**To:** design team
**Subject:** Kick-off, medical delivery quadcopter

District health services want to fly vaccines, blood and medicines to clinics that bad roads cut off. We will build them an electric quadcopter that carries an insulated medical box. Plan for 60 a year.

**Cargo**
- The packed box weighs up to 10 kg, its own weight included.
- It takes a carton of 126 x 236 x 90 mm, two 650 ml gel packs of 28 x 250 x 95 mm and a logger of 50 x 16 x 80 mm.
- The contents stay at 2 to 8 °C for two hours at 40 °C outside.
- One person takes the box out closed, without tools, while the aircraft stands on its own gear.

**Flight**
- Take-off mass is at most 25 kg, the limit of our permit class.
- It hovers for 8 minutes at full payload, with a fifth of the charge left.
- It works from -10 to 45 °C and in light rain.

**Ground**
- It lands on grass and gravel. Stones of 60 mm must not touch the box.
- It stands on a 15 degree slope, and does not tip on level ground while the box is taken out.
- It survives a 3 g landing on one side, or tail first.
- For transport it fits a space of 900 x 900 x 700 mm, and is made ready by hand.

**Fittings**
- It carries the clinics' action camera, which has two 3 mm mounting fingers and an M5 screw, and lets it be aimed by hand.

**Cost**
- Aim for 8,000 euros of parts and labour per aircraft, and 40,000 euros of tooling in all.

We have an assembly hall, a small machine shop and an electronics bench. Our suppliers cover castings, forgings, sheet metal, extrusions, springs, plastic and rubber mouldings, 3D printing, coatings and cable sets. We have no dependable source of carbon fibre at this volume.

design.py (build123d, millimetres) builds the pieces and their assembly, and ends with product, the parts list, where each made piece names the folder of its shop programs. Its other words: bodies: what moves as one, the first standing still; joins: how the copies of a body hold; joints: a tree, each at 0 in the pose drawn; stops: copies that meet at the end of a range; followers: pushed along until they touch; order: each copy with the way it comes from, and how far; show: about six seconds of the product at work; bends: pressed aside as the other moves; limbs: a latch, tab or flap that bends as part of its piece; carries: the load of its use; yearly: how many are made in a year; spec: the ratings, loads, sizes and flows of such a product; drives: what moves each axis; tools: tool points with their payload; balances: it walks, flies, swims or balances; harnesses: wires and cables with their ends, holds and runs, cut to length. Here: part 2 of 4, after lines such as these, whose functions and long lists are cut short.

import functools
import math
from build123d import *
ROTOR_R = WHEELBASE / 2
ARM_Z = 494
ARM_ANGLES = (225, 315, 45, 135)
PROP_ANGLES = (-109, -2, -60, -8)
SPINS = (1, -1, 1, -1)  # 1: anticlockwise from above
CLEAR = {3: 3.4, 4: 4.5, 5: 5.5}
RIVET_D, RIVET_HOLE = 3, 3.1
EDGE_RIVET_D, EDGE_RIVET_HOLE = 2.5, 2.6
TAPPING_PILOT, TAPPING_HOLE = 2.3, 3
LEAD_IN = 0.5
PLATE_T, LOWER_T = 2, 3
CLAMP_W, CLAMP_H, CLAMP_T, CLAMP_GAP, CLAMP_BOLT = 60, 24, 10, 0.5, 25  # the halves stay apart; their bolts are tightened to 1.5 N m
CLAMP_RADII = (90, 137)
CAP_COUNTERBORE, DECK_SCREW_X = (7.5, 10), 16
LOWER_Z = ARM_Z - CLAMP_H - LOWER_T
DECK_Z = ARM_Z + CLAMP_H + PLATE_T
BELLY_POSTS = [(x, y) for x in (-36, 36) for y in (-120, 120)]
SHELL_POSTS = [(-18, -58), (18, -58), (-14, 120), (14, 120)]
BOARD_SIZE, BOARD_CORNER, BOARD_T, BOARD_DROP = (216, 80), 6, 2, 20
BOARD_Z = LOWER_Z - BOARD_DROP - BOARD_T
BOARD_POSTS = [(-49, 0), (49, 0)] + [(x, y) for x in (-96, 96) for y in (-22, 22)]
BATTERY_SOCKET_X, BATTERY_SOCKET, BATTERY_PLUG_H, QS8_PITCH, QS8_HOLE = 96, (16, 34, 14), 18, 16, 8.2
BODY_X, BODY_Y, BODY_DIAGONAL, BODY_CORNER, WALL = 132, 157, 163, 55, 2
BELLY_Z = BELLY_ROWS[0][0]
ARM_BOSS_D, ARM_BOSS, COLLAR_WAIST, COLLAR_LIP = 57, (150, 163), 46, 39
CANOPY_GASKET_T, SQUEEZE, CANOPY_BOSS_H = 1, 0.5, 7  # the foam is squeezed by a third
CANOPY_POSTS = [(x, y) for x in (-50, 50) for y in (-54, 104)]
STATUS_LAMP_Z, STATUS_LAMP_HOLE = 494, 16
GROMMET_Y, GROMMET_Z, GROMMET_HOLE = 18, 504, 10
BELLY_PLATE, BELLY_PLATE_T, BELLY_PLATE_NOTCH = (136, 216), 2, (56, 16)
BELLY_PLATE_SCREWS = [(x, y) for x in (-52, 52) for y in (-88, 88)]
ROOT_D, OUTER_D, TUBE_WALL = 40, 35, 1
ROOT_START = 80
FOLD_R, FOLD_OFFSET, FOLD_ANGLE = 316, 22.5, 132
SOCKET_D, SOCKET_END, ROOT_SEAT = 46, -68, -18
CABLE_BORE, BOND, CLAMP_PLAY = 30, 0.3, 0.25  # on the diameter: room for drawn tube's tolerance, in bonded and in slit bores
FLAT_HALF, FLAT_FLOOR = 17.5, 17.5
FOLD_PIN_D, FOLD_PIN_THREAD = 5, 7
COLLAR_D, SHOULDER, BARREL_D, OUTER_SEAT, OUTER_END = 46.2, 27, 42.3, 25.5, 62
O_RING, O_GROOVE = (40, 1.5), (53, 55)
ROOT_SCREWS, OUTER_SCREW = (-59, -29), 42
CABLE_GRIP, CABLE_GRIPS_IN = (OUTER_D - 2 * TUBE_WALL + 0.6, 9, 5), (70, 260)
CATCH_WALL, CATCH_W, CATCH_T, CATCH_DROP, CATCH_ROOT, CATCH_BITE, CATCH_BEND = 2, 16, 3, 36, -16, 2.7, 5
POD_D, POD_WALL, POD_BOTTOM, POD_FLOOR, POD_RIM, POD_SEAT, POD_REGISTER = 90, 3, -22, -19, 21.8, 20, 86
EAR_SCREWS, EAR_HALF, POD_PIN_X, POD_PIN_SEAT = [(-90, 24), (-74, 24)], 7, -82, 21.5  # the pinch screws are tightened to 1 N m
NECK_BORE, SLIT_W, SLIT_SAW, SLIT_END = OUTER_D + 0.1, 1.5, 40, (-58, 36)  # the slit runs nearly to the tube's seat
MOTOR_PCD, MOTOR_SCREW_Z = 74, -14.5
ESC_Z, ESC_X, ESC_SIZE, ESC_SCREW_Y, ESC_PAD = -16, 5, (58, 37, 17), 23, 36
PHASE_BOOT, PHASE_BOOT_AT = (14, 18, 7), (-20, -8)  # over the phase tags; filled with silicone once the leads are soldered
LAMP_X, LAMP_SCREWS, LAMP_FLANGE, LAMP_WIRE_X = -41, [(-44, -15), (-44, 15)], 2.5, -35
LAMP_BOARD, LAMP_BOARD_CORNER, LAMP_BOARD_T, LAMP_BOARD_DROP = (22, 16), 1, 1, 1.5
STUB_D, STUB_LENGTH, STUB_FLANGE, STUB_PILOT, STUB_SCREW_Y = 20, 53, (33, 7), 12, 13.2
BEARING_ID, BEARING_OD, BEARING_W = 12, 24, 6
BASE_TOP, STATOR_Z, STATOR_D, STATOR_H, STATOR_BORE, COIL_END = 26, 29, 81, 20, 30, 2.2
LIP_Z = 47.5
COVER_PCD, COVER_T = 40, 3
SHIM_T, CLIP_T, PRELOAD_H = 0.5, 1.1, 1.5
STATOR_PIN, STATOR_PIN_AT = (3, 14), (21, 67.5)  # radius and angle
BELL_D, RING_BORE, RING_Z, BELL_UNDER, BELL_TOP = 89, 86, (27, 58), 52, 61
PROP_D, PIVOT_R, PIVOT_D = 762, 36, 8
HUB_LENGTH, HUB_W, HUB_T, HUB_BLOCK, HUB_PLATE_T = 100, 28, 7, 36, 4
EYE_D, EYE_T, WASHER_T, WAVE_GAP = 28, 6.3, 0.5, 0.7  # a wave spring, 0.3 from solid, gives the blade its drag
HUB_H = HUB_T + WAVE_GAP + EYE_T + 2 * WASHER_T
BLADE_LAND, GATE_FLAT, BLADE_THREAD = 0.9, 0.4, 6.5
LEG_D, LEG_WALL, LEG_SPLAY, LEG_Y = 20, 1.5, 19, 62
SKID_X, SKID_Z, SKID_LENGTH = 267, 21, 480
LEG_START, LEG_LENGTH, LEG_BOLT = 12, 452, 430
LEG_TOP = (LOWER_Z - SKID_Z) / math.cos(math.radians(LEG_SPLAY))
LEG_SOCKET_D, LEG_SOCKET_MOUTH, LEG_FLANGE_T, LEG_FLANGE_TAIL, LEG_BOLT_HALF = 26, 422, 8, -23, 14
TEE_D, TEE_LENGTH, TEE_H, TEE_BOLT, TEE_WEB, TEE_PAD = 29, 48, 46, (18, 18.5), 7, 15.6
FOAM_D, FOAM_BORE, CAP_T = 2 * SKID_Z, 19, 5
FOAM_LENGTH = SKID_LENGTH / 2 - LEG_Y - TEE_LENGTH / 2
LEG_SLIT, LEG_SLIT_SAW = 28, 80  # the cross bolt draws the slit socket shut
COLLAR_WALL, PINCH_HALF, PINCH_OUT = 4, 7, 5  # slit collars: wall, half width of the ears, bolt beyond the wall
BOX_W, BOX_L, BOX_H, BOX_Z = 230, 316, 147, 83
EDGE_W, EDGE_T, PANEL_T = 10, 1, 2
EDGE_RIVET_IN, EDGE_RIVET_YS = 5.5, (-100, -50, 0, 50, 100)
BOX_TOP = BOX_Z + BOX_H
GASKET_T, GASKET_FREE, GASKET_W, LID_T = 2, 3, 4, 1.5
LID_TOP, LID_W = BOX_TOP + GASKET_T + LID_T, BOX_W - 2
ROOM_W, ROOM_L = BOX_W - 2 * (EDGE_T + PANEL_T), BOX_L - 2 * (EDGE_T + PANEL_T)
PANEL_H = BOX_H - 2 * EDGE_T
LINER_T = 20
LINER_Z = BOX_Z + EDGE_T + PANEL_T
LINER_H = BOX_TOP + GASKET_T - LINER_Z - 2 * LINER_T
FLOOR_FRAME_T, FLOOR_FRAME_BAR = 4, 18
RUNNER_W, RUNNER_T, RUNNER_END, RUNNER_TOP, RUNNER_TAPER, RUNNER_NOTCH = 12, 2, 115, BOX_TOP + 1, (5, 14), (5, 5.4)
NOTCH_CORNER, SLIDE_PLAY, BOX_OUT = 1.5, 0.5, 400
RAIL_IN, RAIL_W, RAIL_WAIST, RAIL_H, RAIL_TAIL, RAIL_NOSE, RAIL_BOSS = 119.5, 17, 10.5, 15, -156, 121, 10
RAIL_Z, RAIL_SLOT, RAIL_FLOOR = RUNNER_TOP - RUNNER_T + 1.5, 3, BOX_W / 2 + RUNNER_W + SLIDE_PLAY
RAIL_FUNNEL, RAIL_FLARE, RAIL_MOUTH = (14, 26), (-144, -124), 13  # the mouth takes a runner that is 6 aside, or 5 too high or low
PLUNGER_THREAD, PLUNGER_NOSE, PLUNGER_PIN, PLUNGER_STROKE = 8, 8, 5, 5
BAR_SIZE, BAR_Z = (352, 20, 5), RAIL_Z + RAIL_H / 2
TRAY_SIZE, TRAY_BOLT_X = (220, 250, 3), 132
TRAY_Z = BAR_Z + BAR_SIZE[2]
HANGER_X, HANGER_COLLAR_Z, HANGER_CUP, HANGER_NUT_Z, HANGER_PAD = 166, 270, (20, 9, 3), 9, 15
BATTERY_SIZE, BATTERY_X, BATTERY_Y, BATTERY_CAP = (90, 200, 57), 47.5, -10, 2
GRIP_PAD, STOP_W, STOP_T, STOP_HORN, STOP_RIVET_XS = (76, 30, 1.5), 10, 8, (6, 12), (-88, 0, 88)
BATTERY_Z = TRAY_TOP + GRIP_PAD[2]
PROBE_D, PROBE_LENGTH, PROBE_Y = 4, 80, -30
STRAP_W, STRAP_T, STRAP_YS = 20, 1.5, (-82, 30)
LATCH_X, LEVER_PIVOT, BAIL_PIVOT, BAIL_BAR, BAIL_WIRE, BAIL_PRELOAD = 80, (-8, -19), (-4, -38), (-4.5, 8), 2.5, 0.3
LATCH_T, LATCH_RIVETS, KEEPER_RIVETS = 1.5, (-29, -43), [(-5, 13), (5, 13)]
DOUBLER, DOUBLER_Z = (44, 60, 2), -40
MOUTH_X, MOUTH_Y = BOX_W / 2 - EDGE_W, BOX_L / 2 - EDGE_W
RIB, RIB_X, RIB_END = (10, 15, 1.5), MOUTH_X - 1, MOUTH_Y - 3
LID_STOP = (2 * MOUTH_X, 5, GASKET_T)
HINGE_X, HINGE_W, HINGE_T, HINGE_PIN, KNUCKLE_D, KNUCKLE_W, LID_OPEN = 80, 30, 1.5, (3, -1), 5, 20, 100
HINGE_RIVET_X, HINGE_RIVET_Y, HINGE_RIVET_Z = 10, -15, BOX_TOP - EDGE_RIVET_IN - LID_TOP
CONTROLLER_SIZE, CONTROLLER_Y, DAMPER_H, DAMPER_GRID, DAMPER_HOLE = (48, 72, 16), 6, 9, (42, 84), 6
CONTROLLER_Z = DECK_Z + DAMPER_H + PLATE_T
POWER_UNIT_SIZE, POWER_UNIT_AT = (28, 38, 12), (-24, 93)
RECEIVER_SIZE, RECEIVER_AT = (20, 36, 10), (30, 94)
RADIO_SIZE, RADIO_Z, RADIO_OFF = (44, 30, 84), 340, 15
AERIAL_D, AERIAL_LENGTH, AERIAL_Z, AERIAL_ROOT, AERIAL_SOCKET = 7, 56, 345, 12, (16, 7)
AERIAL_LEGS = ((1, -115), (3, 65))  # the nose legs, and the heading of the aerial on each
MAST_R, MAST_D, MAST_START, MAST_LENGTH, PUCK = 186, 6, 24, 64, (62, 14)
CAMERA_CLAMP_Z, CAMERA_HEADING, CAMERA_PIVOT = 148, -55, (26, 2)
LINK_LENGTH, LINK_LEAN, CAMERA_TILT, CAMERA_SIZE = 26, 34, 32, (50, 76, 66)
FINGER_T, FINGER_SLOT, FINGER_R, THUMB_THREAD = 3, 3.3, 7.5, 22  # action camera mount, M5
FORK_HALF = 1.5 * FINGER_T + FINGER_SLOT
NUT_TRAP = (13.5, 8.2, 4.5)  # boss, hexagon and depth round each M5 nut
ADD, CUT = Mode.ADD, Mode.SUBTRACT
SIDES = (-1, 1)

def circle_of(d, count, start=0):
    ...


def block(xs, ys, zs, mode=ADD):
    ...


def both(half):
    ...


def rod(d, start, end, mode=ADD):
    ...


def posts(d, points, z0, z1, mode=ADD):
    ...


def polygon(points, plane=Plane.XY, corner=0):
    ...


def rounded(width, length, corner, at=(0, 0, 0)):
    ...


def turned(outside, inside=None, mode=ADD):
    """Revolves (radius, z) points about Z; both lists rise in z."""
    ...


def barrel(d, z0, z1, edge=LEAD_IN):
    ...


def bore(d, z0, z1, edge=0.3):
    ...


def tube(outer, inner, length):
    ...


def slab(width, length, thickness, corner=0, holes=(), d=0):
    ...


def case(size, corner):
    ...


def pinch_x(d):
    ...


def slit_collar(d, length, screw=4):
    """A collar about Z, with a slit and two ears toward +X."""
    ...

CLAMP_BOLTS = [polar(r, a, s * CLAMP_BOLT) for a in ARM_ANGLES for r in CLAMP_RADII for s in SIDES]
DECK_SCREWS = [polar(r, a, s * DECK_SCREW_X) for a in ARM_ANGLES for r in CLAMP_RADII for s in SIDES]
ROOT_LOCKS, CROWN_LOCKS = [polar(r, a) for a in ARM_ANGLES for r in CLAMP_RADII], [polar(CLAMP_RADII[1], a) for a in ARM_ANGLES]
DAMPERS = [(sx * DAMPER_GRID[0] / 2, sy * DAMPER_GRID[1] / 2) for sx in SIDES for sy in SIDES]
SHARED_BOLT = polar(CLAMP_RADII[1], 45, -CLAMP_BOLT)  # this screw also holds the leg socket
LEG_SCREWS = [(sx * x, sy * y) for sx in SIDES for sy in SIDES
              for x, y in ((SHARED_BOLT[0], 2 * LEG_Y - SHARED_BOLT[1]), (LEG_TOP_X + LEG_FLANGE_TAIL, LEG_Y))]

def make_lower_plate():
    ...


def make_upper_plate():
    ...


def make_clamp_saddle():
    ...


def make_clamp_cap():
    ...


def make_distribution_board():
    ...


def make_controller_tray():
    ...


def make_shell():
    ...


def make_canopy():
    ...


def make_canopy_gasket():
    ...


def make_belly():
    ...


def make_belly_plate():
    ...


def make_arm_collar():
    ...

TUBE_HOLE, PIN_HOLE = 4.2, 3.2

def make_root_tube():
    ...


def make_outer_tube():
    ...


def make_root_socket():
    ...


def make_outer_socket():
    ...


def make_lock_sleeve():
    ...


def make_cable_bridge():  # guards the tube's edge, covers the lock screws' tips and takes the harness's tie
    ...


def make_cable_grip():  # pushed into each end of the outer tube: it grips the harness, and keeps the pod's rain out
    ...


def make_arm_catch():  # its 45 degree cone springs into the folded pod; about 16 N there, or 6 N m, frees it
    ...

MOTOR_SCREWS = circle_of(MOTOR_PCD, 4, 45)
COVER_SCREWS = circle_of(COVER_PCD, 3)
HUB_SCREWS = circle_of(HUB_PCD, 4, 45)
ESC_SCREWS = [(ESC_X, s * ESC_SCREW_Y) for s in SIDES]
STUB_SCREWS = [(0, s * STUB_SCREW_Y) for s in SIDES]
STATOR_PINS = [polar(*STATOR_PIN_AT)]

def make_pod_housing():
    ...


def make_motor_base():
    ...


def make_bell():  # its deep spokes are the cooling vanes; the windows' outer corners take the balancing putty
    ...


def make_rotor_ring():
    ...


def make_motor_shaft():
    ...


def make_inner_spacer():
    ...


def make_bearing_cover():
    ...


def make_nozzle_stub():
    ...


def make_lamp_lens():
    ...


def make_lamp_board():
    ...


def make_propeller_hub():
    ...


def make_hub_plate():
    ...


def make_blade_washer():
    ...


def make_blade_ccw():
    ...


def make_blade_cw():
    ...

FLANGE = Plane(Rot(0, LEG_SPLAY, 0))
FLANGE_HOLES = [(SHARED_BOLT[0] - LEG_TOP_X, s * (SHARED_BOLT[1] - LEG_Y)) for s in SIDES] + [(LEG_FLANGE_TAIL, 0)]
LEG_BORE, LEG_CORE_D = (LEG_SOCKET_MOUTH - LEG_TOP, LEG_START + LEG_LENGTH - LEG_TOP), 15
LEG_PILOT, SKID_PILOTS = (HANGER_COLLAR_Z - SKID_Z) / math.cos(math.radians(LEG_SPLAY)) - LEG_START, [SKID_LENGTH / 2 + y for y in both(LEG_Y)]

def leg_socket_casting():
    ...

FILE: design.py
def make_leg_socket():
    with BuildPart() as piece:
        add(leg_socket_casting())
        turned(bore(LEG_D + CLAMP_PLAY, *LEG_BORE, LEAD_IN)[:2] + [((LEG_D + CLAMP_PLAY) / 2, LEG_BORE[1])], mode=CUT)
        rod(LEG_SLIT_SAW, *[(0, y, LEG_BORE[0] + LEG_SLIT - LEG_SLIT_SAW / 2) for y in both(SLIT_W / 2)], CUT)
        rod(TUBE_HOLE, (0, -LEG_BOLT_HALF, LEG_BOLT - LEG_TOP), (0, LEG_BOLT_HALF, LEG_BOLT - LEG_TOP), CUT)
        for x, y in FLANGE_HOLES:
            rod(CLEAR[4], FLANGE.from_local_coords((x, y, 0)), FLANGE.from_local_coords((x, y, -LEG_FLANGE_T)), CUT)
    return piece.part


def make_leg():
    with BuildPart() as piece:
        add(tube(LEG_D, LEG_D - 2 * LEG_WALL, LEG_LENGTH))
        rod(TUBE_HOLE, (0, -LEG_D, LEG_BOLT - LEG_START), (0, LEG_D, LEG_BOLT - LEG_START), CUT)
        rod(TAPPING_PILOT, (0, -LEG_D, LEG_PILOT), (0, 0, LEG_PILOT), CUT)
    return piece.part


def make_skid():
    with BuildPart() as piece:
        add(tube(LEG_D, LEG_D - 2 * LEG_WALL, SKID_LENGTH))
        for z in SKID_PILOTS:
            rod(TAPPING_PILOT, (LEG_D, 0, z), (0, 0, z), CUT)
    return piece.part


def make_skid_tee():  # slit down to the skid, so that two bolts pinch both tubes
    half = TEE_LENGTH / 2
    with BuildPart() as piece:
        revolve(polygon(barrel(TEE_D + 2, -half, half, 1.5) + [(0, half), (0, -half)]), Axis.Y)
        turned(barrel(TEE_D, 0, TEE_H, 1.5))
        rod(8, (0, 0, 0), (TEE_PAD, 0, 0))
        rod(TAPPING_HOLE, (0, 0, 0), (TEE_PAD, 0, 0), CUT)
        extrude(polygon([(1 - half, 0), (half - 1, 0), (half - 1, 23), (10, 34), (-10, 34), (1 - half, 23)], Plane.YZ, 2), TEE_WEB, both=True)
        revolve(polygon(bore(LEG_D, -half, half, LEAD_IN) + [(0, half), (0, -half)]), Axis.Y, mode=CUT)
        turned([(LEG_D / 2, LEG_START), *bore(LEG_D, 0, TEE_H, LEAD_IN)[2:]], mode=CUT)
        block(both(0.75), both(half), (0, TEE_H), CUT)
        for s in SIDES:
            rod(CLEAR[4], (-TEE_WEB, s * TEE_BOLT[0], TEE_BOLT[1]), (TEE_WEB, s * TEE_BOLT[0], TEE_BOLT[1]), CUT)
    return piece.part


def make_skid_sleeve():
    return tube(FOAM_D, FOAM_BORE, FOAM_LENGTH)


def make_skid_cap():
    plug = LEG_D / 2 - LEG_WALL + 0.4
    with BuildPart() as piece:
        turned([(plug - 1, -14), (plug, -12), (plug, 0), (17, 0), (16.5, CAP_T - 2), (13, CAP_T)], [(5.5, -14), (5, 0), (0, 0), (0, CAP_T)])
    return piece.part


def leg_x(z):
    return SKID_X - (z - SKID_Z) * math.tan(math.radians(LEG_SPLAY))


LEAN, QUARTER_TURN = Rot(0, -LEG_SPLAY, 0), Rot(0, 0, 90)


def make_tray_clamp():
    x, z = HANGER_X - leg_x(HANGER_COLLAR_Z), TRAY_Z - HANGER_COLLAR_Z
    with BuildPart() as piece:
        add(LEAN * QUARTER_TURN * slit_collar(LEG_D, 30))
        extrude(polygon([(x - 9, z), (x + 8, z), (-5, -12), (-12, 8), (x - 9, -7)], Plane.XZ, 1), BAR_SIZE[1] / 2, both=True)
        rod(8, (0, -HANGER_PAD, 0), (0, 0, 0))
        rod(TAPPING_HOLE, (0, -HANGER_PAD, 0), (0, 0, 0), CUT)
        with Locations(LEAN):
            Cylinder(LEG_D / 2, 80, mode=CUT)
        posts(CLEAR[5], [(x, 0)], z, z + HANGER_NUT_Z + 10, CUT)
        block((x - 10, x + 4.8), both(NUT_TRAP[1] / 2), (z + HANGER_NUT_Z, z + HANGER_NUT_Z + 6.6), CUT)  # the hanger's nut slides in from inboard
    return piece.part


HANGER_CUP_OUT = barrel(HANGER_CUP[0], -HANGER_CUP[1], 0, 1.5)
HANGER_CUP_IN = [(6, -HANGER_CUP[1]), (6, -HANGER_CUP[2]), (CLEAR[5] / 2, -HANGER_CUP[2]), (CLEAR[5] / 2, 0)]


def make_hanger_cup():
    with BuildPart() as piece:
        turned(HANGER_CUP_OUT, HANGER_CUP_IN)
    return piece.part


# ==== Tray and box

TRAY_BOLTS = [(sx * TRAY_BOLT_X, sy * LEG_Y) for sy in SIDES for sx in SIDES]
END_Y = BOX_L / 2 - EDGE_T
PANEL_MID = BOX_Z + BOX_H / 2
STOP_GAP = BATTERY_SIZE[1] / 2 - BATTERY_CAP + SLIDE_PLAY
STOP_RIVETS = [(x, BATTERY_Y + y) for y in both(STOP_GAP + STOP_W / 2) for x in STOP_RIVET_XS]
HINGE_RIVET_XS = [x + step for x in both(HINGE_X) for step in both(HINGE_RIVET_X)]


def make_tray_bar():
    with BuildPart() as piece:
        add(slab(*BAR_SIZE, 8, [(s * HANGER_X, 0) for s in SIDES], CLEAR[5]))
        posts(CLEAR[4], [(s * TRAY_BOLT_X, 0) for s in SIDES], 0, BAR_SIZE[2], CUT)
    return piece.part


def make_battery_tray():
    inner, outer = BATTERY_X - BATTERY_SIZE[0] / 2, BATTERY_X + BATTERY_SIZE[0] / 2
    with BuildPart() as piece:
        add(slab(*TRAY_SIZE, 10, STOP_RIVETS, RIVET_HOLE))
        for y in both(LEG_Y):
            extrude(rounded(2 * TRAY_BOLT_X + 14, BAR_SIZE[1], 5, (0, y, 0)), TRAY_SIZE[2])
        posts(CLEAR[4], TRAY_BOLTS, 0, TRAY_SIZE[2], CUT)
        posts(PROBE_D + 0.2, [(0, PROBE_Y)], 0, TRAY_SIZE[2], CUT)
        with BuildSketch():
            with Locations(*[(x, y) for x in (-outer - inner, 0, outer + inner) for y in STRAP_YS]):
                RectangleRounded(2 * inner, STRAP_W + 4, 1.5)
            with Locations(*[(s * BATTERY_X, y) for s in SIDES for y in (-18, 68)]):
                RectangleRounded(60, 36, 10)
        extrude(amount=TRAY_SIZE[2], mode=CUT)
    return piece.part


def make_grip_pad():
    return slab(*GRIP_PAD, 4)


def make_battery_stop():  # across the ends of both packs, with a horn beside each flank
    flank, (width, length) = BATTERY_X + BATTERY_SIZE[0] / 2 + SLIDE_PLAY, STOP_HORN
    half = [(flank, 0), (flank, -length), (flank + width, -length), (flank + width, STOP_W)]
    with BuildPart() as piece:
        extrude(polygon(half + [(-x, y) for x, y in half[::-1]], corner=2), STOP_T)
        posts(RIVET_HOLE, [(x, STOP_W / 2) for x in STOP_RIVET_XS], 0, STOP_T, CUT)
    return piece.part


# The rail lies along Y, with X outward from its inner face. It is alike above and below, and is turned over for the other side.
RAIL_DEPTH, RAIL_BOLTS = RAIL_FLOOR - RAIL_IN, [(TRAY_BOLT_X - RAIL_IN, y) for y in both(LEG_Y)]


def rail_blank():
    step = RAIL_W - RAIL_WAIST
    bosses = [p for y in (-LEG_Y, 0, LEG_Y) for p in ((RAIL_WAIST, y - RAIL_BOSS - step), (RAIL_W, y - RAIL_BOSS), (RAIL_W, y + RAIL_BOSS), (RAIL_WAIST, y + RAIL_BOSS + step))]
    with BuildPart() as piece:
        extrude(polygon([(0, RAIL_TAIL + RAIL_FUNNEL[1]), (RAIL_FUNNEL[0], RAIL_TAIL), (RAIL_W, RAIL_TAIL), (RAIL_W, RAIL_TAIL + 6), (RAIL_WAIST, RAIL_TAIL + RAIL_FUNNEL[1]),
                         *bosses, (RAIL_WAIST, RAIL_NOSE), (0, RAIL_NOSE)], corner=1), RAIL_H)
    return piece.part


def rail_slot(plane=Plane.XY):
    """The slot's outline: along the rail, and up from its middle."""
    half = [(RAIL_TAIL, -RAIL_MOUTH / 2), (RAIL_FLARE[0], -RAIL_MOUTH / 2), (RAIL_FLARE[1], -RAIL_SLOT / 2), (RUNNER_END + RAIL_SLOT / 2 - 0.2, -RAIL_SLOT / 2)]
    return polygon(half + [(y, -z) for y, z in half[::-1]], plane, RAIL_SLOT / 2 - 0.2)


def make_box_rail():
    with BuildPart() as piece:
        add(rail_blank())
        extrude(rail_slot(Plane((0, 0, RAIL_H / 2), x_dir=(0, 1, 0), z_dir=(1, 0, 0))), RAIL_DEPTH, mode=CUT)
        rod(PLUNGER_THREAD, (0, 0, RAIL_H / 2), (RAIL_W, 0, RAIL_H / 2), CUT)
        posts(4, RAIL_BOLTS, 0, RAIL_H, CUT)
    return piece.part


def angle_section(width, depth, wall):
    return polygon([(0, 0), (width, 0), (width, wall), (wall, wall), (wall, depth), (0, depth)])


RUNNER_RIVET = RUNNER_TOP - BOX_TOP + EDGE_RIVET_IN


def make_box_runner():  # also the grip that the box is carried by; a taper pushes the plunger back, which then drops into the notch
    (depth, length), (notch, width) = RUNNER_TAPER, RUNNER_NOTCH
    with BuildPart() as piece:
        extrude(angle_section(RUNNER_W, RUNNER_W, RUNNER_T), RUNNER_END, both=True)
        with BuildSketch(Plane.XZ):
            with Locations((RUNNER_W, 0)):
                RectangleRounded(2 * notch, width, NOTCH_CORNER)
            for s in SIDES:
                Polygon(*[(RUNNER_W - depth, s * RUNNER_END), (RUNNER_W, s * (RUNNER_END - length)), (RUNNER_W, s * RUNNER_END)][::s], align=None)
        extrude(amount=-RUNNER_T, mode=CUT)
        for z in EDGE_RIVET_YS:
            rod(EDGE_RIVET_HOLE, (0, RUNNER_RIVET, z), (RUNNER_T, RUNNER_RIVET, z), CUT)
    return piece.part


def make_box_lid():
    with BuildPart() as piece:
        add(slab(LID_W, BOX_L, LID_T, 2, [(x, BOX_L / 2 + HINGE_RIVET_Y) for x in HINGE_RIVET_XS], EDGE_RIVET_HOLE))
        posts(RIVET_HOLE, [(s * LATCH_X + x, y - END_Y) for s in SIDES for x, y in KEEPER_RIVETS], 0, LID_T, CUT)
    return piece.part


def make_box_gasket():
    with BuildPart() as piece:
        with BuildSketch():
            RectangleRounded(2 * (MOUTH_X + GASKET_W), 2 * (MOUTH_Y + GASKET_W), GASKET_W + 2)
            RectangleRounded(2 * MOUTH_X, 2 * MOUTH_Y, 2, mode=CUT)
        extrude(amount=GASKET_FREE)
    return piece.part


def make_side_panel():
    return slab(ROOM_L + 2 * PANEL_T, PANEL_H, PANEL_T, 0, [(y, z) for y in EDGE_RIVET_YS for z in both(BOX_H / 2 - EDGE_RIVET_IN)], EDGE_RIVET_HOLE)


def make_tail_panel():
    return slab(ROOM_W, PANEL_H, PANEL_T, 0, [(s * LATCH_X, LID_TOP + z - PANEL_MID) for s in SIDES for z in LATCH_RIVETS], RIVET_HOLE)


def make_nose_panel():
    return slab(ROOM_W, PANEL_H, PANEL_T, 0, [(x, BOX_H / 2 - EDGE_RIVET_IN) for x in HINGE_RIVET_XS], EDGE_RIVET_HOLE)


def make_floor_panel():
    return slab(ROOM_W, ROOM_L, PANEL_T)


def make_floor_frame():
    width, length = BOX_W - 2 * EDGE_W - 1, BOX_L - 2 * EDGE_W - 1
    pane = [(size - 3 * FLOOR_FRAME_BAR) / 2 for size in (width, length)]
    with BuildPart() as piece:
        with BuildSketch():
            RectangleRounded(width, length, 3)
            with GridLocations(pane[0] + FLOOR_FRAME_BAR, pane[1] + FLOOR_FRAME_BAR, 2, 2):
                RectangleRounded(*pane, 3, mode=CUT)
        extrude(amount=FLOOR_FRAME_T)
    return piece.part


def edging(length, mitred, rivets=()):
    """An angle along Z with its corner on the axis; the leg along X takes the mitres, the other the rivets."""
    with BuildPart() as piece:
        extrude(angle_section(EDGE_W, EDGE_W, EDGE_T), length / 2, both=True)
        if mitred:
            for s in SIDES:
                split(bisect_by=Plane((0, 0, s * length / 2), z_dir=(1, 0, s)), keep=Keep.BOTTOM)
        for z in rivets:
            rod(EDGE_RIVET_HOLE, (0, EDGE_RIVET_IN, z), (EDGE_T, EDGE_RIVET_IN, z), CUT)
    return piece.part


def make_long_edging():
    return edging(BOX_L, True, EDGE_RIVET_YS)


def make_short_edging():
    return edging(BOX_W, True)


def make_hinge_edging():
    return edging(BOX_W, True, HINGE_RIVET_XS)


def make_corner_edging():
    return edging(BOX_H - 2 * EDGE_W, False)


def make_liner_floor():
    return slab(ROOM_W, ROOM_L, LINER_T)


def make_liner_side():
    return slab(ROOM_L, LINER_H, LINER_T)


def make_liner_end():
    return slab(ROOM_W - 2 * LINER_T, LINER_H, LINER_T)


def make_liner_top():
    return slab(ROOM_W - 2 * LINER_T + 4, ROOM_L - 2 * LINER_T + 8, LINER_T, 3)


def make_lid_rib():
    with BuildPart() as piece:
        extrude(angle_section(*RIB), RIB_END, both=True)
    return piece.part


def make_lid_stop():
    return slab(*LID_STOP, 1)


def make_latch_doubler():
    return slab(*DOUBLER, 4, [(0, z - DOUBLER_Z) for z in LATCH_RIVETS], RIVET_HOLE)


# ==== Mast, radio bracket and camera mount

def make_mast_foot():  # about the root tube, with the mast toward -X
    with BuildPart() as piece:
        add(slit_collar(ROOT_D, 16))
        rod(12, (-ROOT_D / 2 - 2, 0, 0), (-MAST_START - 14, 0, 0))
        rod(MAST_D + 0.2, (-MAST_START, 0, 0), (-MAST_START - 14, 0, 0), CUT)
    return piece.part


def make_mast():
    return tube(MAST_D, MAST_D - 2 * TUBE_WALL, MAST_LENGTH)


def make_mast_top():
    with BuildPart() as piece:
        turned([(5, -10), (6, -2), (22, 0), (22, 2)], [*bore(MAST_D + 0.2, -10, 0, LEAD_IN)[:2], (MAST_D / 2 + 0.1, 0), (0, 0), (0, 2)])
        block(both(6), (-8, -PUCK[0]), (-10, 2), CUT)  # for the antenna's plug
    return piece.part


def make_radio_bracket():
    with BuildPart() as piece:
        add(QUARTER_TURN * slit_collar(LEG_D, 24))
        block((-RADIO_OFF, -LEG_D / 2 - 2), both(12), both(30))
        block((-RADIO_OFF, -6), both(12), both(10))
        posts(LEG_D, [(0, 0)], *both(11), CUT)
    return piece.part


def make_aerial_holder():
    with BuildPart() as piece:
        turned(barrel(LEG_D + 4, -12, 12))
        block((-LEG_D, 0), both(LEG_D), both(12), CUT)
        rod(AERIAL_D + 4, (0, 0, 0), (AERIAL_ROOT + 10, 0, 0))
        rod(AERIAL_D + 0.2, (AERIAL_ROOT, 0, 0), (AERIAL_ROOT + 10, 0, 0), CUT)
        posts(LEG_D + 0.1, [(0, 0)], -12, 12, CUT)
    return piece.part


def nut_trap(place):
    boss, flats, depth = NUT_TRAP
    with BuildPart() as trap:
        turned([(boss / 2, 0), *barrel(boss, 0, depth)[2:]])
        hexagon(flats, 0, depth, CUT)
    return place * trap.part


def fingers(count, x, z, root):
    """Fingers of the camera mount round the pivot (x, z), each growing from the point root."""
    length = math.dist((x, z), root)
    for k in range(count):
        place = Plane((x, (2 * k + 1 - count) * (FINGER_T + FINGER_SLOT) / 2, z), x_dir=(root[0] - x, 0, root[1] - z), z_dir=(0, 1, 0))
        extrude(finger(length, place), FINGER_T / 2, both=True)


def finger(length, plane):
    with BuildSketch(plane) as sketch:
        Circle(FINGER_R)
        Rectangle(length, 2 * FINGER_R, align=(Align.MIN, Align.CENTER))
        Circle(2.6, mode=CUT)
    return sketch.sketch


CAMERA_COLLAR = Rot(0, 0, -CAMERA_HEADING) * LEAN * QUARTER_TURN
NUT_SIDE = Rot(90, 0, 0)
SWING_NUT, TILT_NUT = Pos(CAMERA_PIVOT[0], -FORK_HALF, CAMERA_PIVOT[1]) * NUT_SIDE, Pos(0, -FORK_HALF, LINK_LENGTH) * NUT_SIDE
COLLAR_NUT = CAMERA_COLLAR * Pos(pinch_x(LEG_D), -PINCH_HALF, 0) * NUT_SIDE


def make_camera_clamp():
    with BuildPart() as piece:
        fingers(3, *CAMERA_PIVOT, (8, CAMERA_PIVOT[1]))
        with Locations(CAMERA_COLLAR):
            Cylinder(LEG_D / 2 + 1, 60, mode=CUT)
        add(CAMERA_COLLAR * slit_collar(LEG_D, 28, 5))
        add([nut_trap(SWING_NUT), nut_trap(COLLAR_NUT)])
    return piece.part


def make_camera_link():
    with BuildPart() as piece:
        block(both(FINGER_R), both(FORK_HALF), (FINGER_R + 1, LINK_LENGTH - FINGER_R - 1))
        fingers(2, 0, 0, (0, LINK_LENGTH / 2))
        fingers(3, 0, LINK_LENGTH, (0, LINK_LENGTH / 2))
        add(nut_trap(TILT_NUT))
    return piece.part


# ==== Bought parts

def hexagon(across_flats, z0, z1, mode=ADD):
    extrude(polygon(circle_of(across_flats / math.cos(math.pi / 6), 6), Plane.XY.offset(z0)), z1 - z0, mode=mode)


@functools.cache
def cap_screw(d, length):  # ISO 4762
    head, key = {3: (5.5, 2.5), 4: (7, 3), 5: (8.5, 4)}[d]
    with BuildPart() as piece:
        turned([(d / 2, -length), (d / 2, 0), (head / 2, 0), *barrel(head, 0, d, d / 10)[2:]])
        hexagon(key, d / 2, d, CUT)
    return piece.part


@functools.cache
def button_screw(d, length):  # ISO 7380
    with BuildPart() as piece:
        turned([(d / 2, -length), (d / 2, 0), (0.95 * d, 0), (0.87 * d, 0.22 * d), (0.45 * d, 0.55 * d)])
        hexagon(0.63 * d, 0.2 * d, d, CUT)
    return piece.part


def make_tapping_screw():
    with BuildPart() as piece:
        turned([(0.3, -9.5), (1.45, -7.2), (1.45, 0), (2.75, 0), (2.75, 1.4), (1.8, 2.4)])
    return piece.part


def make_set_screw():
    with BuildPart() as piece:
        turned(barrel(3, -4, 0, 0.3))
        hexagon(1.5, -2, 0, CUT)
    return piece.part


@functools.cache
def lock_nut(d):  # ISO 10511
    flats, metal, height = {4: (7, 3.2, 5), 5: (8, 4.7, 6.2)}[d]
    with BuildPart() as piece:
        hexagon(flats, 0, metal)
        posts(0.9 * flats, [(0, 0)], metal, height)
        posts(d, [(0, 0)], 0, height, CUT)
    return piece.part


def rivet(grip, d=RIVET_D):
    r, high = 0.87 * d, 0.58 * d
    with BuildPart() as piece:
        turned([(d / 3, -grip - high), (r, -grip), (d / 2, -grip), (d / 2, 0), (r, 0), (d / 3, high)])
    return piece.part


def insert(d, length):
    with BuildPart() as piece:
        posts(d + 1, [(0, 0)], -length, 0)
        posts(d, [(0, 0)], -length, 0, CUT)
    return piece.part


def standoff(length):
    with BuildPart() as piece:
        hexagon(5.5, 0, length)
        posts(3, [(0, 0)], 0, 9, CUT)
        posts(3, [(0, 0)], length - 9, length, CUT)
    return piece.part


SHOULDER_LENGTH = HUB_H - HUB_T + HUB_PLATE_T


def make_blade_screw():
    with BuildPart() as piece:
        turned([(3, -SHOULDER_LENGTH - BLADE_THREAD), (3, -SHOULDER_LENGTH), (PIVOT_D / 2 - 0.02, -SHOULDER_LENGTH), (PIVOT_D / 2 - 0.02, 0), (6.5, 0), (6.5, 3), (5, 4.5)])
        hexagon(4, 1, 5, CUT)
    return piece.part


def make_fold_pin():
    r, head = FOLD_PIN_D / 2 - 0.02, 2 * FLAT_HALF
    with BuildPart() as piece:
        turned([*barrel(4, -FOLD_PIN_THREAD, 0, 0.4)[:2], (2, 0), (r - 0.1, 0), (r, 0.1), (r, head), (4.5, head), *barrel(9, 0, head + 4)[2:]])
        hexagon(3, head + 2, head + 4, CUT)
    return piece.part


def thumb_screw(stem):
    with BuildPart() as piece:
        turned([(2.5, -THUMB_THREAD), (2.5, 0), (4.5, 0), (4.5, stem + 10)])
        with BuildSketch(Plane.XY.offset(stem)):
            with PolarLocations(5, 3):
                SlotOverall(12, 6)
        extrude(amount=9)
    return piece.part


def make_e_clip():
    with BuildPart() as piece:
        add(tube(18.5, 9, CLIP_T))
        block((0, 10), both(3.8), (0, CLIP_T), CUT)
    return piece.part


def make_o_ring():
    with BuildPart() as piece:
        Torus((O_RING[0] + O_RING[1]) / 2, O_RING[1] / 2)
    return piece.part


def make_stator():
    with BuildPart() as piece:
        with BuildSketch():
            Circle(STATOR_D / 2)
            Circle(STATOR_D / 2 - 1.5, mode=CUT)
            with PolarLocations(STATOR_D / 2, 36, 5):
                Rectangle(6, 1.6, mode=CUT)
            with PolarLocations(33, 36):
                Rectangle(13, 2.4)
            Circle(28)
            with PolarLocations(21.5, 8):
                Circle(4, mode=CUT)
            Circle(STATOR_BORE / 2, mode=CUT)
        extrude(amount=STATOR_H)
        with Locations((0, 0, STATOR_H / 2)), PolarLocations(33.5, 36):
            Box(9.6, 4.5, STATOR_H + 2 * COIL_END)
        posts(STATOR_PIN[0] + 0.1, STATOR_PINS, 0, STATOR_H, CUT)
    return piece.part


def make_stator_pin():
    with BuildPart() as piece:
        turned(barrel(STATOR_PIN[0], 0, STATOR_PIN[1], 0.3))
    return piece.part


def make_magnet_ring():
    with BuildPart() as piece:
        with BuildSketch():
            Circle(RING_BORE / 2 - 0.03)
            Circle(RING_BORE / 2 - 0.5, mode=CUT)
            with PolarLocations(STATOR_D / 2 + 1.4, 42):
                Rectangle(1.8, 5)
        extrude(amount=STATOR_H)
    return piece.part


def make_speed_controller():
    with BuildPart() as piece:
        add(slab(*ESC_SIZE, 4))
        extrude(rounded(*PHASE_BOOT[:2], 1, (*PHASE_BOOT_AT, ESC_SIZE[2])), PHASE_BOOT[2])
        add(slab(10, 2 * ESC_SCREW_Y + 8, 2, 3, [(0, s * ESC_SCREW_Y) for s in SIDES], CLEAR[3]))
    return piece.part

def make_battery():  # without its balance lead
    width, length, height = BATTERY_SIZE
    with BuildPart() as piece:
        add(case((width, length - 2 * BATTERY_CAP, height), 6))
        with BuildSketch(Plane.XZ):
            with Locations((0, height / 2)):
                RectangleRounded(width - 14, height - 14, 14)
        extrude(amount=length / 2, both=True)
        for s in SIDES:
            block(both(9), (s * (length / 2 - 1), s * length), (height / 2 - 5, height / 2 + 5), CUT)
    return piece.part


def make_battery_strap():
    half, top, under = BATTERY_SIZE[0] / 2, BATTERY_SIZE[2], TRAY_Z - BATTERY_Z
    with BuildPart() as piece:
        with BuildSketch(Plane.XZ) as band:
            Polygon((-half, under), (half, under), (half, top), (-half, top), align=None)
            fillet(band.vertices().group_by(Axis.Y)[-1], 6)
            inner = band.face()
            offset(amount=STRAP_T)
            add(inner, mode=CUT)
        extrude(amount=STRAP_W / 2, both=True)
    return piece.part


def make_battery_socket():
    return slab(*BATTERY_SOCKET, 4)


def make_battery_plug():
    return slab(*BATTERY_SOCKET[:2], BATTERY_PLUG_H, 4)


def make_damper():
    neck, half = DAMPER_HOLE / 2, DAMPER_H / 2
    outside = [(neck + 0.5, -PLATE_T - 1.2), (neck + 1, -PLATE_T), (neck, -PLATE_T), (neck, 0), (neck + 1, 0), (neck + 2.2, 2), (neck + 2.6, half)]
    inside = [(neck - 1, -PLATE_T - 1.2), (neck - 1, 0.6), (neck + 0.5, 0.7), (neck + 1.5, 2.3), (neck + 1.9, half)]
    with BuildPart() as piece:
        turned(*[side + [(r, DAMPER_H - z) for r, z in side[-2::-1]] for side in (outside, inside)])
    return piece.part


PLUNGER_BODY = 12


def make_plunger_body():
    with BuildPart() as piece:
        posts(PLUNGER_THREAD, [(0, 0)], -PLUNGER_NOSE, 0)
        hexagon(10, 0, PLUNGER_BODY)
        posts(PLUNGER_PIN + 0.1, [(0, 0)], -PLUNGER_NOSE, PLUNGER_BODY, CUT)
    return piece.part


def make_plunger_pin():
    with BuildPart() as piece:
        turned([*barrel(PLUNGER_PIN, -PLUNGER_NOSE - PLUNGER_STROKE, 0, 0.3)[:2], (PLUNGER_PIN / 2, PLUNGER_BODY), (5, PLUNGER_BODY), (5, PLUNGER_BODY + 5),
                *barrel(18, PLUNGER_BODY + 7, PLUNGER_BODY + 13, 1.5)])
    return piece.part


def hinge_rod(d, half, mode=ADD):
    rod(d, (-half, *HINGE_PIN), (half, *HINGE_PIN), mode)


def make_hinge_base():
    y, z = HINGE_PIN
    with BuildPart() as piece:
        block(both(HINGE_W / 2), (0, HINGE_T), (BOX_TOP - EDGE_W - LID_TOP, z - 1))
        block(both(HINGE_W / 2), (0, y), (z - 2.4, z - 1))
        block(both(KNUCKLE_W / 2 + 0.1), (HINGE_T, y), (z - KNUCKLE_D, z), CUT)
        hinge_rod(KNUCKLE_D, HINGE_W / 2)
        hinge_rod(KNUCKLE_D + 0.2, KNUCKLE_W / 2 + 0.1, CUT)
        hinge_rod(2, HINGE_W / 2)
        for x in both(HINGE_RIVET_X):
            rod(EDGE_RIVET_HOLE, (x, 0, HINGE_RIVET_Z), (x, HINGE_T, HINGE_RIVET_Z), CUT)
    return piece.part


def make_hinge_leaf():
    y, z = HINGE_PIN
    with BuildPart() as piece:
        block(both(HINGE_W / 2), (HINGE_RIVET_Y - 5, 0), (0, HINGE_T))
        block(both(KNUCKLE_W / 2), (0, y), (0, HINGE_T))
        hinge_rod(KNUCKLE_D, KNUCKLE_W / 2)
        with Locations(Pos(0, y, z) * Rot(LID_OPEN, 0, 0)):  # the lug that meets the base when the lid is open
            Box(KNUCKLE_W, y - HINGE_T, 5.5, align=(Align.CENTER, Align.MAX, Align.MAX))
        hinge_rod(2.1, HINGE_W / 2, CUT)
        posts(EDGE_RIVET_HOLE, [(x, HINGE_RIVET_Y) for x in both(HINGE_RIVET_X)], 0, HINGE_T, CUT)
    return piece.part


def make_aerial():
    along, high = AERIAL_SOCKET
    with BuildPart() as piece:
        rod(AERIAL_D, (0, 0, 0), (AERIAL_LENGTH, 0, 0))
        fillet(piece.edges().sort_by(Axis.X)[-1], 2.5)
        posts(6, [(along, 0)], 0, high)
    return piece.part


def make_radio():
    with BuildPart() as piece:
        add(case(RADIO_SIZE, 3))
        for s in SIDES:
            with Locations((0, s * RADIO_SIZE[1] / 2, RADIO_SIZE[2] / 3)), GridLocations(6, 1, 6, 1):
                Box(2.5, 2, 40, mode=CUT)
        rod(7, (10, 0, 16), (10, 70, 16))
    return piece.part


def make_probe():
    with BuildPart() as piece:
        turned(barrel(PROBE_D, 0, PROBE_LENGTH))
    return piece.part


def make_antenna():
    with BuildPart() as piece:
        Cylinder(PUCK[0] / 2, PUCK[1], align=(Align.CENTER, Align.CENTER, Align.MIN))
        fillet(piece.edges().group_by(Axis.Z)[-1], 7)
        chamfer(piece.edges().group_by(Axis.Z)[0], 4)
    return piece.part


def make_status_lamp():
    with BuildPart() as piece:
        turned([(STATUS_LAMP_HOLE / 2 - 0.1, -12), (STATUS_LAMP_HOLE / 2 - 0.1, 0), (10.5, 0), (10.5, 4)])
        fillet(piece.edges().group_by(Axis.Z)[-1], 3)
    return piece.part


def make_grommet():
    r = GROMMET_HOLE / 2
    with BuildPart() as piece:
        turned([(r - 0.5, -5.5), (r + 0.8, -4), (r, -4), (r, 0), (r + 2, 0), (r + 1, 1.5)], bore(4, -5.5, 1.5, 1))
    return piece.part


def make_camera():
    depth, width, height = CAMERA_SIZE
    foot = FINGER_R + 4.5
    front, top = depth / 2, foot + height
    lens = (width / 2 - 22, top - 22)
    with BuildPart() as piece:
        with Locations((0, 0, foot)):
            add(case(CAMERA_SIZE, 5))
        fingers(2, 0, 0, (0, foot + 2))
        with BuildSketch(Plane.YZ.offset(front)):
            with Locations(lens):
                RectangleRounded(32, 32, 6)
        extrude(amount=7)
        rod(22, (front + 6, *lens), (front + 7, *lens), CUT)
        rod(11, (0, -20, foot + 18), (front + 4, -20, foot + 18))  # buttons
        rod(11, (0, -width / 2 - 4, top - 30), (0, 0, top - 30))
        rod(11, (0, -22, foot), (0, -22, top + 4))
        extrude(rounded(depth, 32, 3, (-2, 12, top - 1)), 6)  # the housing's catch and hinge
        rod(9, (-front - 2, -30, foot + 6), (-front - 2, 30, foot + 6))
    return piece.part


def make_latch_base():
    y, z = LEVER_PIVOT
    with BuildPart() as piece:
        block(both(7), (-LATCH_T, 0), (-48, z + 2))
        for s in SIDES:
            block((s * 7, s * 8.7), (y - 2, 0), (z - 2, z + 2))
        for height in LATCH_RIVETS:
            rod(RIVET_HOLE, (0, -LATCH_T, height), (0, 0, height), CUT)
        rod(3, (-10, y, z), (10, y, z))
    return piece.part


def make_latch_lever():
    y, z = LEVER_PIVOT
    with BuildPart() as piece:
        extrude(polygon([(-10, z + 4), (-10, -44), (-7, -72), (7, -72), (10, -44), (10, z + 4)], Plane.XZ), 13)
        extrude(polygon([(-8.8, z + 5), (-8.8, -44), (-5.8, -73), (5.8, -73), (8.8, -44), (8.8, z + 5)], Plane.XZ), 11.8, mode=CUT)
        extrude(polygon([(-13, z + 4), (y + 2, z + 4), (-2.2, z - 2), (-2.2, -42), (-10, -72), (-13, -72)], Plane.YZ), 11, both=True, mode=Mode.INTERSECT)
        rod(3.1, (-10, y, z), (10, y, z), CUT)
        rod(BAIL_WIRE + 0.1, (-10, *BAIL_PIVOT), (10, *BAIL_PIVOT), CUT)
    return piece.part


def make_latch_bail():
    with BuildPart() as piece:
        with BuildLine() as wire:
            FilletPolyline((-6, *BAIL_PIVOT), (-12.5, *BAIL_PIVOT), (-12.5, *BAIL_BAR), (12.5, *BAIL_BAR), (12.5, *BAIL_PIVOT), (6, *BAIL_PIVOT), radius=2.2)
        with BuildSketch(Plane((-6, *BAIL_PIVOT), z_dir=(1, 0, 0))):
            Circle(BAIL_WIRE / 2)
        sweep(path=wire.line)
    return piece.part


def make_latch_keeper():  # its hook stands a whole wire above the seat
    y, z = BAIL_BAR[0], BAIL_BAR[1] + BAIL_PRELOAD
    with BuildPart() as piece:
        extrude(polygon([(19, 0), (19, LATCH_T), (-1, LATCH_T), (-1, z + 6), (-3, z + 6), (-3, z + 1.5), (y - 2.8, z + 1.5), (y - 2.8, z - 3), (-3, 0)], Plane.YZ), 9, both=True)
        with BuildSketch(Plane.YZ):
            with Locations((y, z + 2)):
                SlotCenterToCenter(4, BAIL_WIRE, rotation=90)
        extrude(amount=9, both=True, mode=CUT)
        posts(RIVET_HOLE, KEEPER_RIVETS, 0, LATCH_T, CUT)
    return piece.part


# ==== Places

ALONG_X = Plane.YZ.location
FLIP = Rot(180, 0, 0)


def facing(at, way):
    return Plane(at, z_dir=way).location


def on_top(points, z):
    return [Pos(x, y, z) for x, y in points]


def beneath(points, z):
    return [Pos(x, y, z) * FLIP for x, y in points]


def each(frames, *places):
    return [frame * place for frame in frames for place in places]


def copies(piece, places):
    return [place * piece for place in places]


def up_leg(z):
    return Pos(0, 0, (z - SKID_Z) / math.cos(math.radians(LEG_SPLAY)))


def pinch(d, side):
    return facing((pinch_x(d), side * PINCH_HALF, 0), (0, side, 0))


ARMS = [Rot(0, 0, a) * Pos(0, 0, ARM_Z) for a in ARM_ANGLES]
FOLDS = each(ARMS, Pos(FOLD_R, 0, 0) * ALONG_X)
PODS = each(ARMS, Pos(ROTOR_R, 0, 0))
ROTORS = [pod * Rot(0, 0, p - a) for pod, p, a in zip(PODS, PROP_ANGLES, ARM_ANGLES)]
BLADE_ROOTS = each(ROTORS, *[Rot(0, 0, a) * Pos(PIVOT_R, 0, BELL_TOP + HUB_H - WASHER_T - EYE_T / 2) for a in (0, 180)])
BEARING_SEATS = (Pos(0, 0, POD_SEAT), Pos(0, 0, LIP_Z - BEARING_W))
SKIDS = [Rot(0, 0, a) * Pos(SKID_X, 0, SKID_Z) for a in (180, 0)]
TEES = [Pos(0, s * LEG_Y, 0) * skid for skid in SKIDS for s in SIDES]
LEGS = each(TEES, LEAN)
HANGERS = [(sx * HANGER_X, sy * LEG_Y) for sx in SIDES for sy in SIDES]
BATTERIES = [Pos(s * BATTERY_X, 0, BATTERY_Z) for s in SIDES]
LATCHES = [Pos(s * LATCH_X, -END_Y, LID_TOP) for s in SIDES]
HINGES = [Pos(s * HINGE_X, BOX_L / 2, LID_TOP) for s in SIDES]
RAILS = [Pos(0, 0, RAIL_Z) * Rot(0, a, 0) * Pos(RAIL_IN, 0, -RAIL_H / 2) for a in (0, 180)]
PLUNGER = facing((RAIL_IN + RAIL_W, 0, RAIL_Z), (1, 0, 0))
BOX_HALVES = [Pos(0, 0, PANEL_MID) * Rot(0, 0, a) for a in (0, 180)]
BOX_QUARTERS = BOX_HALVES + each(BOX_HALVES, FLIP)
END_EDGES = each(BOX_QUARTERS, Pos(0, -BOX_L / 2, -BOX_H / 2) * ALONG_X)
LINER_MID = LINER_Z + LINER_T + LINER_H / 2 - PANEL_MID
MAST = ARMS[2] * Pos(MAST_R, 0, 0)
MAST_FOOT = MAST * Rot(0, 90, 0)
AERIALS = [LEGS[k] * up_leg(AERIAL_Z) * Rot(0, 0, heading) for k, heading in AERIAL_LEGS]
RADIO_BRACKET = LEGS[0] * up_leg(RADIO_Z)
RADIO = RADIO_BRACKET * Pos(-RADIO_OFF - RADIO_SIZE[0] / 2, 0, -RADIO_SIZE[2] / 2) * Rot(0, 0, 180)
CAMERA_CLAMP = Pos(leg_x(CAMERA_CLAMP_Z), -LEG_Y, CAMERA_CLAMP_Z) * Rot(0, 0, CAMERA_HEADING)
CAMERA_LINK = CAMERA_CLAMP * Pos(CAMERA_PIVOT[0], 0, CAMERA_PIVOT[1]) * Rot(0, LINK_LEAN, 0)
CAMERA = CAMERA_LINK * Pos(0, 0, LINK_LENGTH) * Rot(0, CAMERA_TILT - LINK_LEAN, 0)
SADDLE_SCREWS = [p for p in CLAMP_BOLTS if abs(p[0]) < SHARED_BOLT[0] - 1]
FLANGE_SCREWS = LEG_SCREWS + [p for p in CLAMP_BOLTS if p not in SADDLE_SCREWS]
CLAMPS = each(ARMS, *[Pos(r, 0, 0) * ALONG_X for r in CLAMP_RADII])


def leg_bolts(side):
    return [facing((leg * Pos(0, 0, LEG_BOLT)).position + (0, side * s * LEG_BOLT_HALF, 0), (0, side * s, 0)) for leg, s in zip(LEGS, SIDES * 2)]


def skid_ends(y):
    return [facing((sx * SKID_X, sy * y, SKID_Z), (0, sy, 0)) for sx in SIDES for sy in SIDES]


def tee_bolts(side):
    return each(LEGS, *[facing((side * TEE_WEB, s * TEE_BOLT[0], TEE_BOLT[1]), (side, 0, 0)) for s in SIDES])


def pinch_bolts(side):
    return [*each(LEGS, up_leg(HANGER_COLLAR_Z) * QUARTER_TURN * pinch(LEG_D, -side)), RADIO_BRACKET * QUARTER_TURN * pinch(LEG_D, -side), MAST_FOOT * pinch(ROOT_D, side)]


def socket_screws(r, z):
    return each(FOLDS, *[facing((s * r, 0, z), (s, 0, 0)) for s in SIDES])


def side_rivets(x, z):
    return each(BOX_HALVES, *[facing((x, y, z - PANEL_MID), (1, 0, 0)) for y in EDGE_RIVET_YS])


SOCKET_SCREWS, CATCH_SCREWS = socket_screws(SOCKET_D / 2, ROOT_SCREWS[0]), socket_screws(SOCKET_D / 2 + CATCH_WALL, ROOT_SCREWS[1])
CABLE_GRIPS = each(FOLDS, *[Pos(0, 0, OUTER_SEAT + z) for z in CABLE_GRIPS_IN])
TRAY_CLAMPS = each(TEES, Pos(leg_x(HANGER_COLLAR_Z) - SKID_X, 0, HANGER_COLLAR_Z - SKID_Z))
CLAMP_LOCATORS, TEE_LOCATORS = each(TRAY_CLAMPS, facing((0, -HANGER_PAD, 0), (0, -1, 0))), each(LEGS, facing((TEE_PAD, 0, 0), (1, 0, 0)))
THUMB_NUTS = [CAMERA_CLAMP * SWING_NUT, CAMERA_LINK * TILT_NUT, CAMERA_CLAMP * COLLAR_NUT]

if __name__ == "__main__":
    lens = make_lamp_lens()
    assembly = Compound(children=[
        Pos(0, 0, LOWER_Z) * make_lower_plate(),  # Lower plate-1
        Pos(0, 0, DECK_Z - PLATE_T) * make_upper_plate(),  # Upper plate-1
        *copies(make_clamp_saddle(), each(CLAMPS, Rot(0, 0, 180))),  # Clamp saddle
        *copies(make_clamp_cap(), CLAMPS),  # Clamp cap
        *copies(cap_screw(4, 25), on_top(CLAMP_BOLTS, ARM_Z + CLAMP_H - CAP_COUNTERBORE[1])),  # Clamp bolt
        *copies(button_screw(4, 8), on_top(DECK_SCREWS, DECK_Z)),  # Deck screw
        *copies(button_screw(4, 10), beneath(ROOT_LOCKS, LOWER_Z)),  # Root lock screw
        *copies(button_screw(4, 8), on_top(CROWN_LOCKS, DECK_Z)),  # Crown lock screw
        *copies(button_screw(4, 10), beneath(SADDLE_SCREWS, LOWER_Z)),  # Saddle screw
        *copies(standoff(2 * CLAMP_H), on_top(BELLY_POSTS + SHELL_POSTS, LOWER_Z + LOWER_T)),  # Standoff
        *copies(button_screw(3, 8), on_top(BELLY_POSTS, DECK_Z) + beneath(SHELL_POSTS, LOWER_Z)),  # Standoff screw
        Pos(0, 0, BOARD_Z) * make_distribution_board(),  # Distribution board-1
        *copies(make_battery_socket(), beneath([(s * BATTERY_SOCKET_X, 0) for s in SIDES], BOARD_Z)),  # Battery socket
        *copies(make_battery_plug(), beneath([(s * BATTERY_SOCKET_X, 0) for s in SIDES], BOARD_Z - BATTERY_SOCKET[2])),  # Battery plug
        *copies(standoff(BOARD_DROP), on_top(BOARD_POSTS, BOARD_Z + BOARD_T)),  # Board spacer
        *copies(button_screw(3, 10), beneath(BOARD_POSTS, BOARD_Z) + on_top(BOARD_POSTS, LOWER_Z + LOWER_T)),  # Board screw
        Pos(0, 0, 0) * make_belly(),  # Belly-1
        Pos(0, 0, 0) * make_shell(),  # Shell-1
        *copies(button_screw(3, 10), beneath(BELLY_POSTS, LOWER_Z - WALL) + on_top(SHELL_POSTS, DECK_Z + WALL)),  # Shell screw
        Pos(0, 0, BELLY_Z - BELLY_PLATE_T) * make_belly_plate(),  # Belly plate-1
        *copies(make_tapping_screw(), beneath(BELLY_PLATE_SCREWS, BELLY_Z - BELLY_PLATE_T)),  # Belly plate screw
        Pos(0, 0, 0) * make_canopy(),  # Canopy-1
        Pos(0, 0, DECK_Z + WALL) * make_canopy_gasket(),  # Canopy gasket-1
        *copies(insert(3, 4), on_top(CANOPY_POSTS, DECK_Z + CANOPY_BOSS_H)),  # Canopy insert
        *copies(button_screw(3, 6), on_top(CANOPY_POSTS, DECK_Z + CANOPY_BOSS_H + WALL)),  # Canopy screw
        facing((0, -BODY_Y, STATUS_LAMP_Z), (0, -1, 0)) * make_status_lamp(),  # Status lamp-1
        facing((BODY_X, GROMMET_Y, GROMMET_Z), (1, 0, 0)) * make_grommet(),  # Grommet-1
        *copies(make_damper(), each([Pos(0, CONTROLLER_Y, 0)], *on_top(DAMPERS, DECK_Z))),  # Damper
        Pos(0, CONTROLLER_Y, DECK_Z + DAMPER_H) * make_controller_tray(),  # Controller tray-1
        Pos(0, CONTROLLER_Y, CONTROLLER_Z) * case(CONTROLLER_SIZE, 2),  # Flight controller-1
        Pos(*POWER_UNIT_AT, DECK_Z) * case(POWER_UNIT_SIZE, 1.5),  # Power unit-1
        Pos(*RECEIVER_AT, DECK_Z) * case(RECEIVER_SIZE, 1.5),  # Receiver-1
        *copies(make_root_tube(), each(ARMS, Pos(ROOT_START, 0, 0) * ALONG_X)),  # Root tube
        *copies(make_cable_bridge(), each(ARMS, Pos(ROOT_START, 0, 0) * ALONG_X)),  # Cable bridge
        *copies(make_arm_collar(), each(ARMS, Pos(ARM_BOSS[0], 0, 0) * ALONG_X)),  # Arm collar
        *copies(make_root_socket(), FOLDS),  # Root socket
        *copies(button_screw(3, 4), SOCKET_SCREWS),  # Socket screw
        *copies(make_arm_catch(), FOLDS),  # Arm catch
        *copies(button_screw(3, 6), CATCH_SCREWS),  # Catch screw
        *copies(make_fold_pin(), each(FOLDS, facing((FOLD_OFFSET, -FLAT_HALF, 0), (0, 1, 0)))),  # Fold pin
        *copies(lock_nut(4), each(FOLDS, facing((FOLD_OFFSET, -FLAT_HALF, 0), (0, -1, 0)))),  # Fold nut
        *copies(make_outer_socket(), FOLDS),  # Outer socket
        *copies(make_set_screw(), each(FOLDS, facing((0.5 - BARREL_D / 2, 0, OUTER_SCREW), (-1, 0, 0)))),  # Set screw
        *copies(make_o_ring(), each(FOLDS, Pos(0, 0, sum(O_GROOVE) / 2))),  # Sleeve O-ring
        *copies(make_lock_sleeve(), FOLDS),  # Lock sleeve
        *copies(make_outer_tube(), each(FOLDS, Pos(0, 0, OUTER_SEAT))),  # Outer tube
        *copies(make_cable_grip(), CABLE_GRIPS),  # Cable grip
        *copies(make_pod_housing(), PODS),  # Pod housing
        *copies(cap_screw(4, 14), each(PODS, *on_top(EAR_SCREWS, EAR_HALF))),  # Pod pinch screw
        *copies(button_screw(3, 5), each(PODS, facing((POD_PIN_X, -POD_PIN_SEAT, 0), (0, -1, 0)))),  # Pod lock screw
        *copies(make_speed_controller(), each(PODS, Pos(ESC_X, 0, ESC_Z))),  # Speed controller
        *copies(button_screw(3, 8), each(PODS, *on_top(ESC_SCREWS, ESC_Z + 2))),  # Controller screw
        *copies(lens, each(PODS[:2], Pos(LAMP_X, 0, POD_BOTTOM))),  # Green lens
        *copies(lens, each(PODS[2:], Pos(LAMP_X, 0, POD_BOTTOM))),  # Red lens
        *copies(make_lamp_board(), each(PODS, Pos(LAMP_X, 0, POD_BOTTOM - LAMP_BOARD_DROP) * FLIP)),  # Lamp board
        *copies(button_screw(3, 8), each(PODS, *beneath(LAMP_SCREWS, POD_BOTTOM - LAMP_FLANGE))),  # Lens screw
        *copies(make_nozzle_stub(), each(PODS, Pos(0, 0, POD_BOTTOM))),  # Nozzle stub
        *copies(cap_screw(3, 12), each(PODS, *beneath(STUB_SCREWS, POD_BOTTOM - STUB_FLANGE[1]))),  # Stub screw
        *copies(make_motor_base(), PODS),  # Motor base
        *copies(cap_screw(4, 40), each(PODS, *beneath(MOTOR_SCREWS, MOTOR_SCREW_Z))),  # Base screw
        *copies(make_stator(), each(PODS, Pos(0, 0, STATOR_Z))),  # Stator
        *copies(make_stator_pin(), each(PODS, *on_top(STATOR_PINS, POD_SEAT))),  # Stator pin
        *copies(tube(BEARING_OD, 16.4, BEARING_W), each(PODS, *BEARING_SEATS)),  # Bearing outer ring
        *copies(tube(15.8, BEARING_ID, BEARING_W), each(PODS, *BEARING_SEATS)),  # Bearing inner ring
        *copies(tube(BEARING_OD - 0.4, 19.6, PRELOAD_H), each(PODS, Pos(0, 0, POD_SEAT - PRELOAD_H))),  # Preload spring
        *copies(make_inner_spacer(), each(PODS, Pos(0, 0, POD_SEAT + BEARING_W))),  # Inner spacer
        *copies(make_bearing_cover(), PODS),  # Bearing cover
        *copies(button_screw(3, 8), each(PODS, *beneath(COVER_SCREWS, POD_SEAT - COVER_T))),  # Cover screw
        *copies(make_motor_shaft(), ROTORS),  # Motor shaft
        *copies(tube(15.5, BEARING_ID + 0.1, SHIM_T), each(ROTORS, Pos(0, 0, POD_SEAT - SHIM_T))),  # Shim
        *copies(make_e_clip(), each(ROTORS, Pos(0, 0, POD_SEAT - SHIM_T - CLIP_T))),  # Shaft clip
        *copies(make_bell(), ROTORS),  # Bell
        *copies(make_rotor_ring(), ROTORS),  # Rotor ring
        *copies(make_magnet_ring(), each(ROTORS, Pos(0, 0, STATOR_Z))),  # Magnet ring
        *copies(make_propeller_hub(), each(ROTORS, Pos(0, 0, BELL_TOP))),  # Propeller hub
        *copies(make_hub_plate(), each(ROTORS, Pos(0, 0, BELL_TOP + HUB_H))),  # Hub plate
        *copies(button_screw(4, 25), each(ROTORS, *on_top(HUB_SCREWS, BELL_TOP + HUB_H + HUB_PLATE_T))),  # Hub screw
        *copies(make_blade_ccw(), [root for k, root in enumerate(BLADE_ROOTS) if SPINS[k // 2] > 0]),  # Blade CCW
        *copies(make_blade_cw(), [root for k, root in enumerate(BLADE_ROOTS) if SPINS[k // 2] < 0]),  # Blade CW
        *copies(make_blade_washer(), each(BLADE_ROOTS, Pos(0, 0, -EYE_T / 2 - WASHER_T), Pos(0, 0, EYE_T / 2))),  # Blade washer
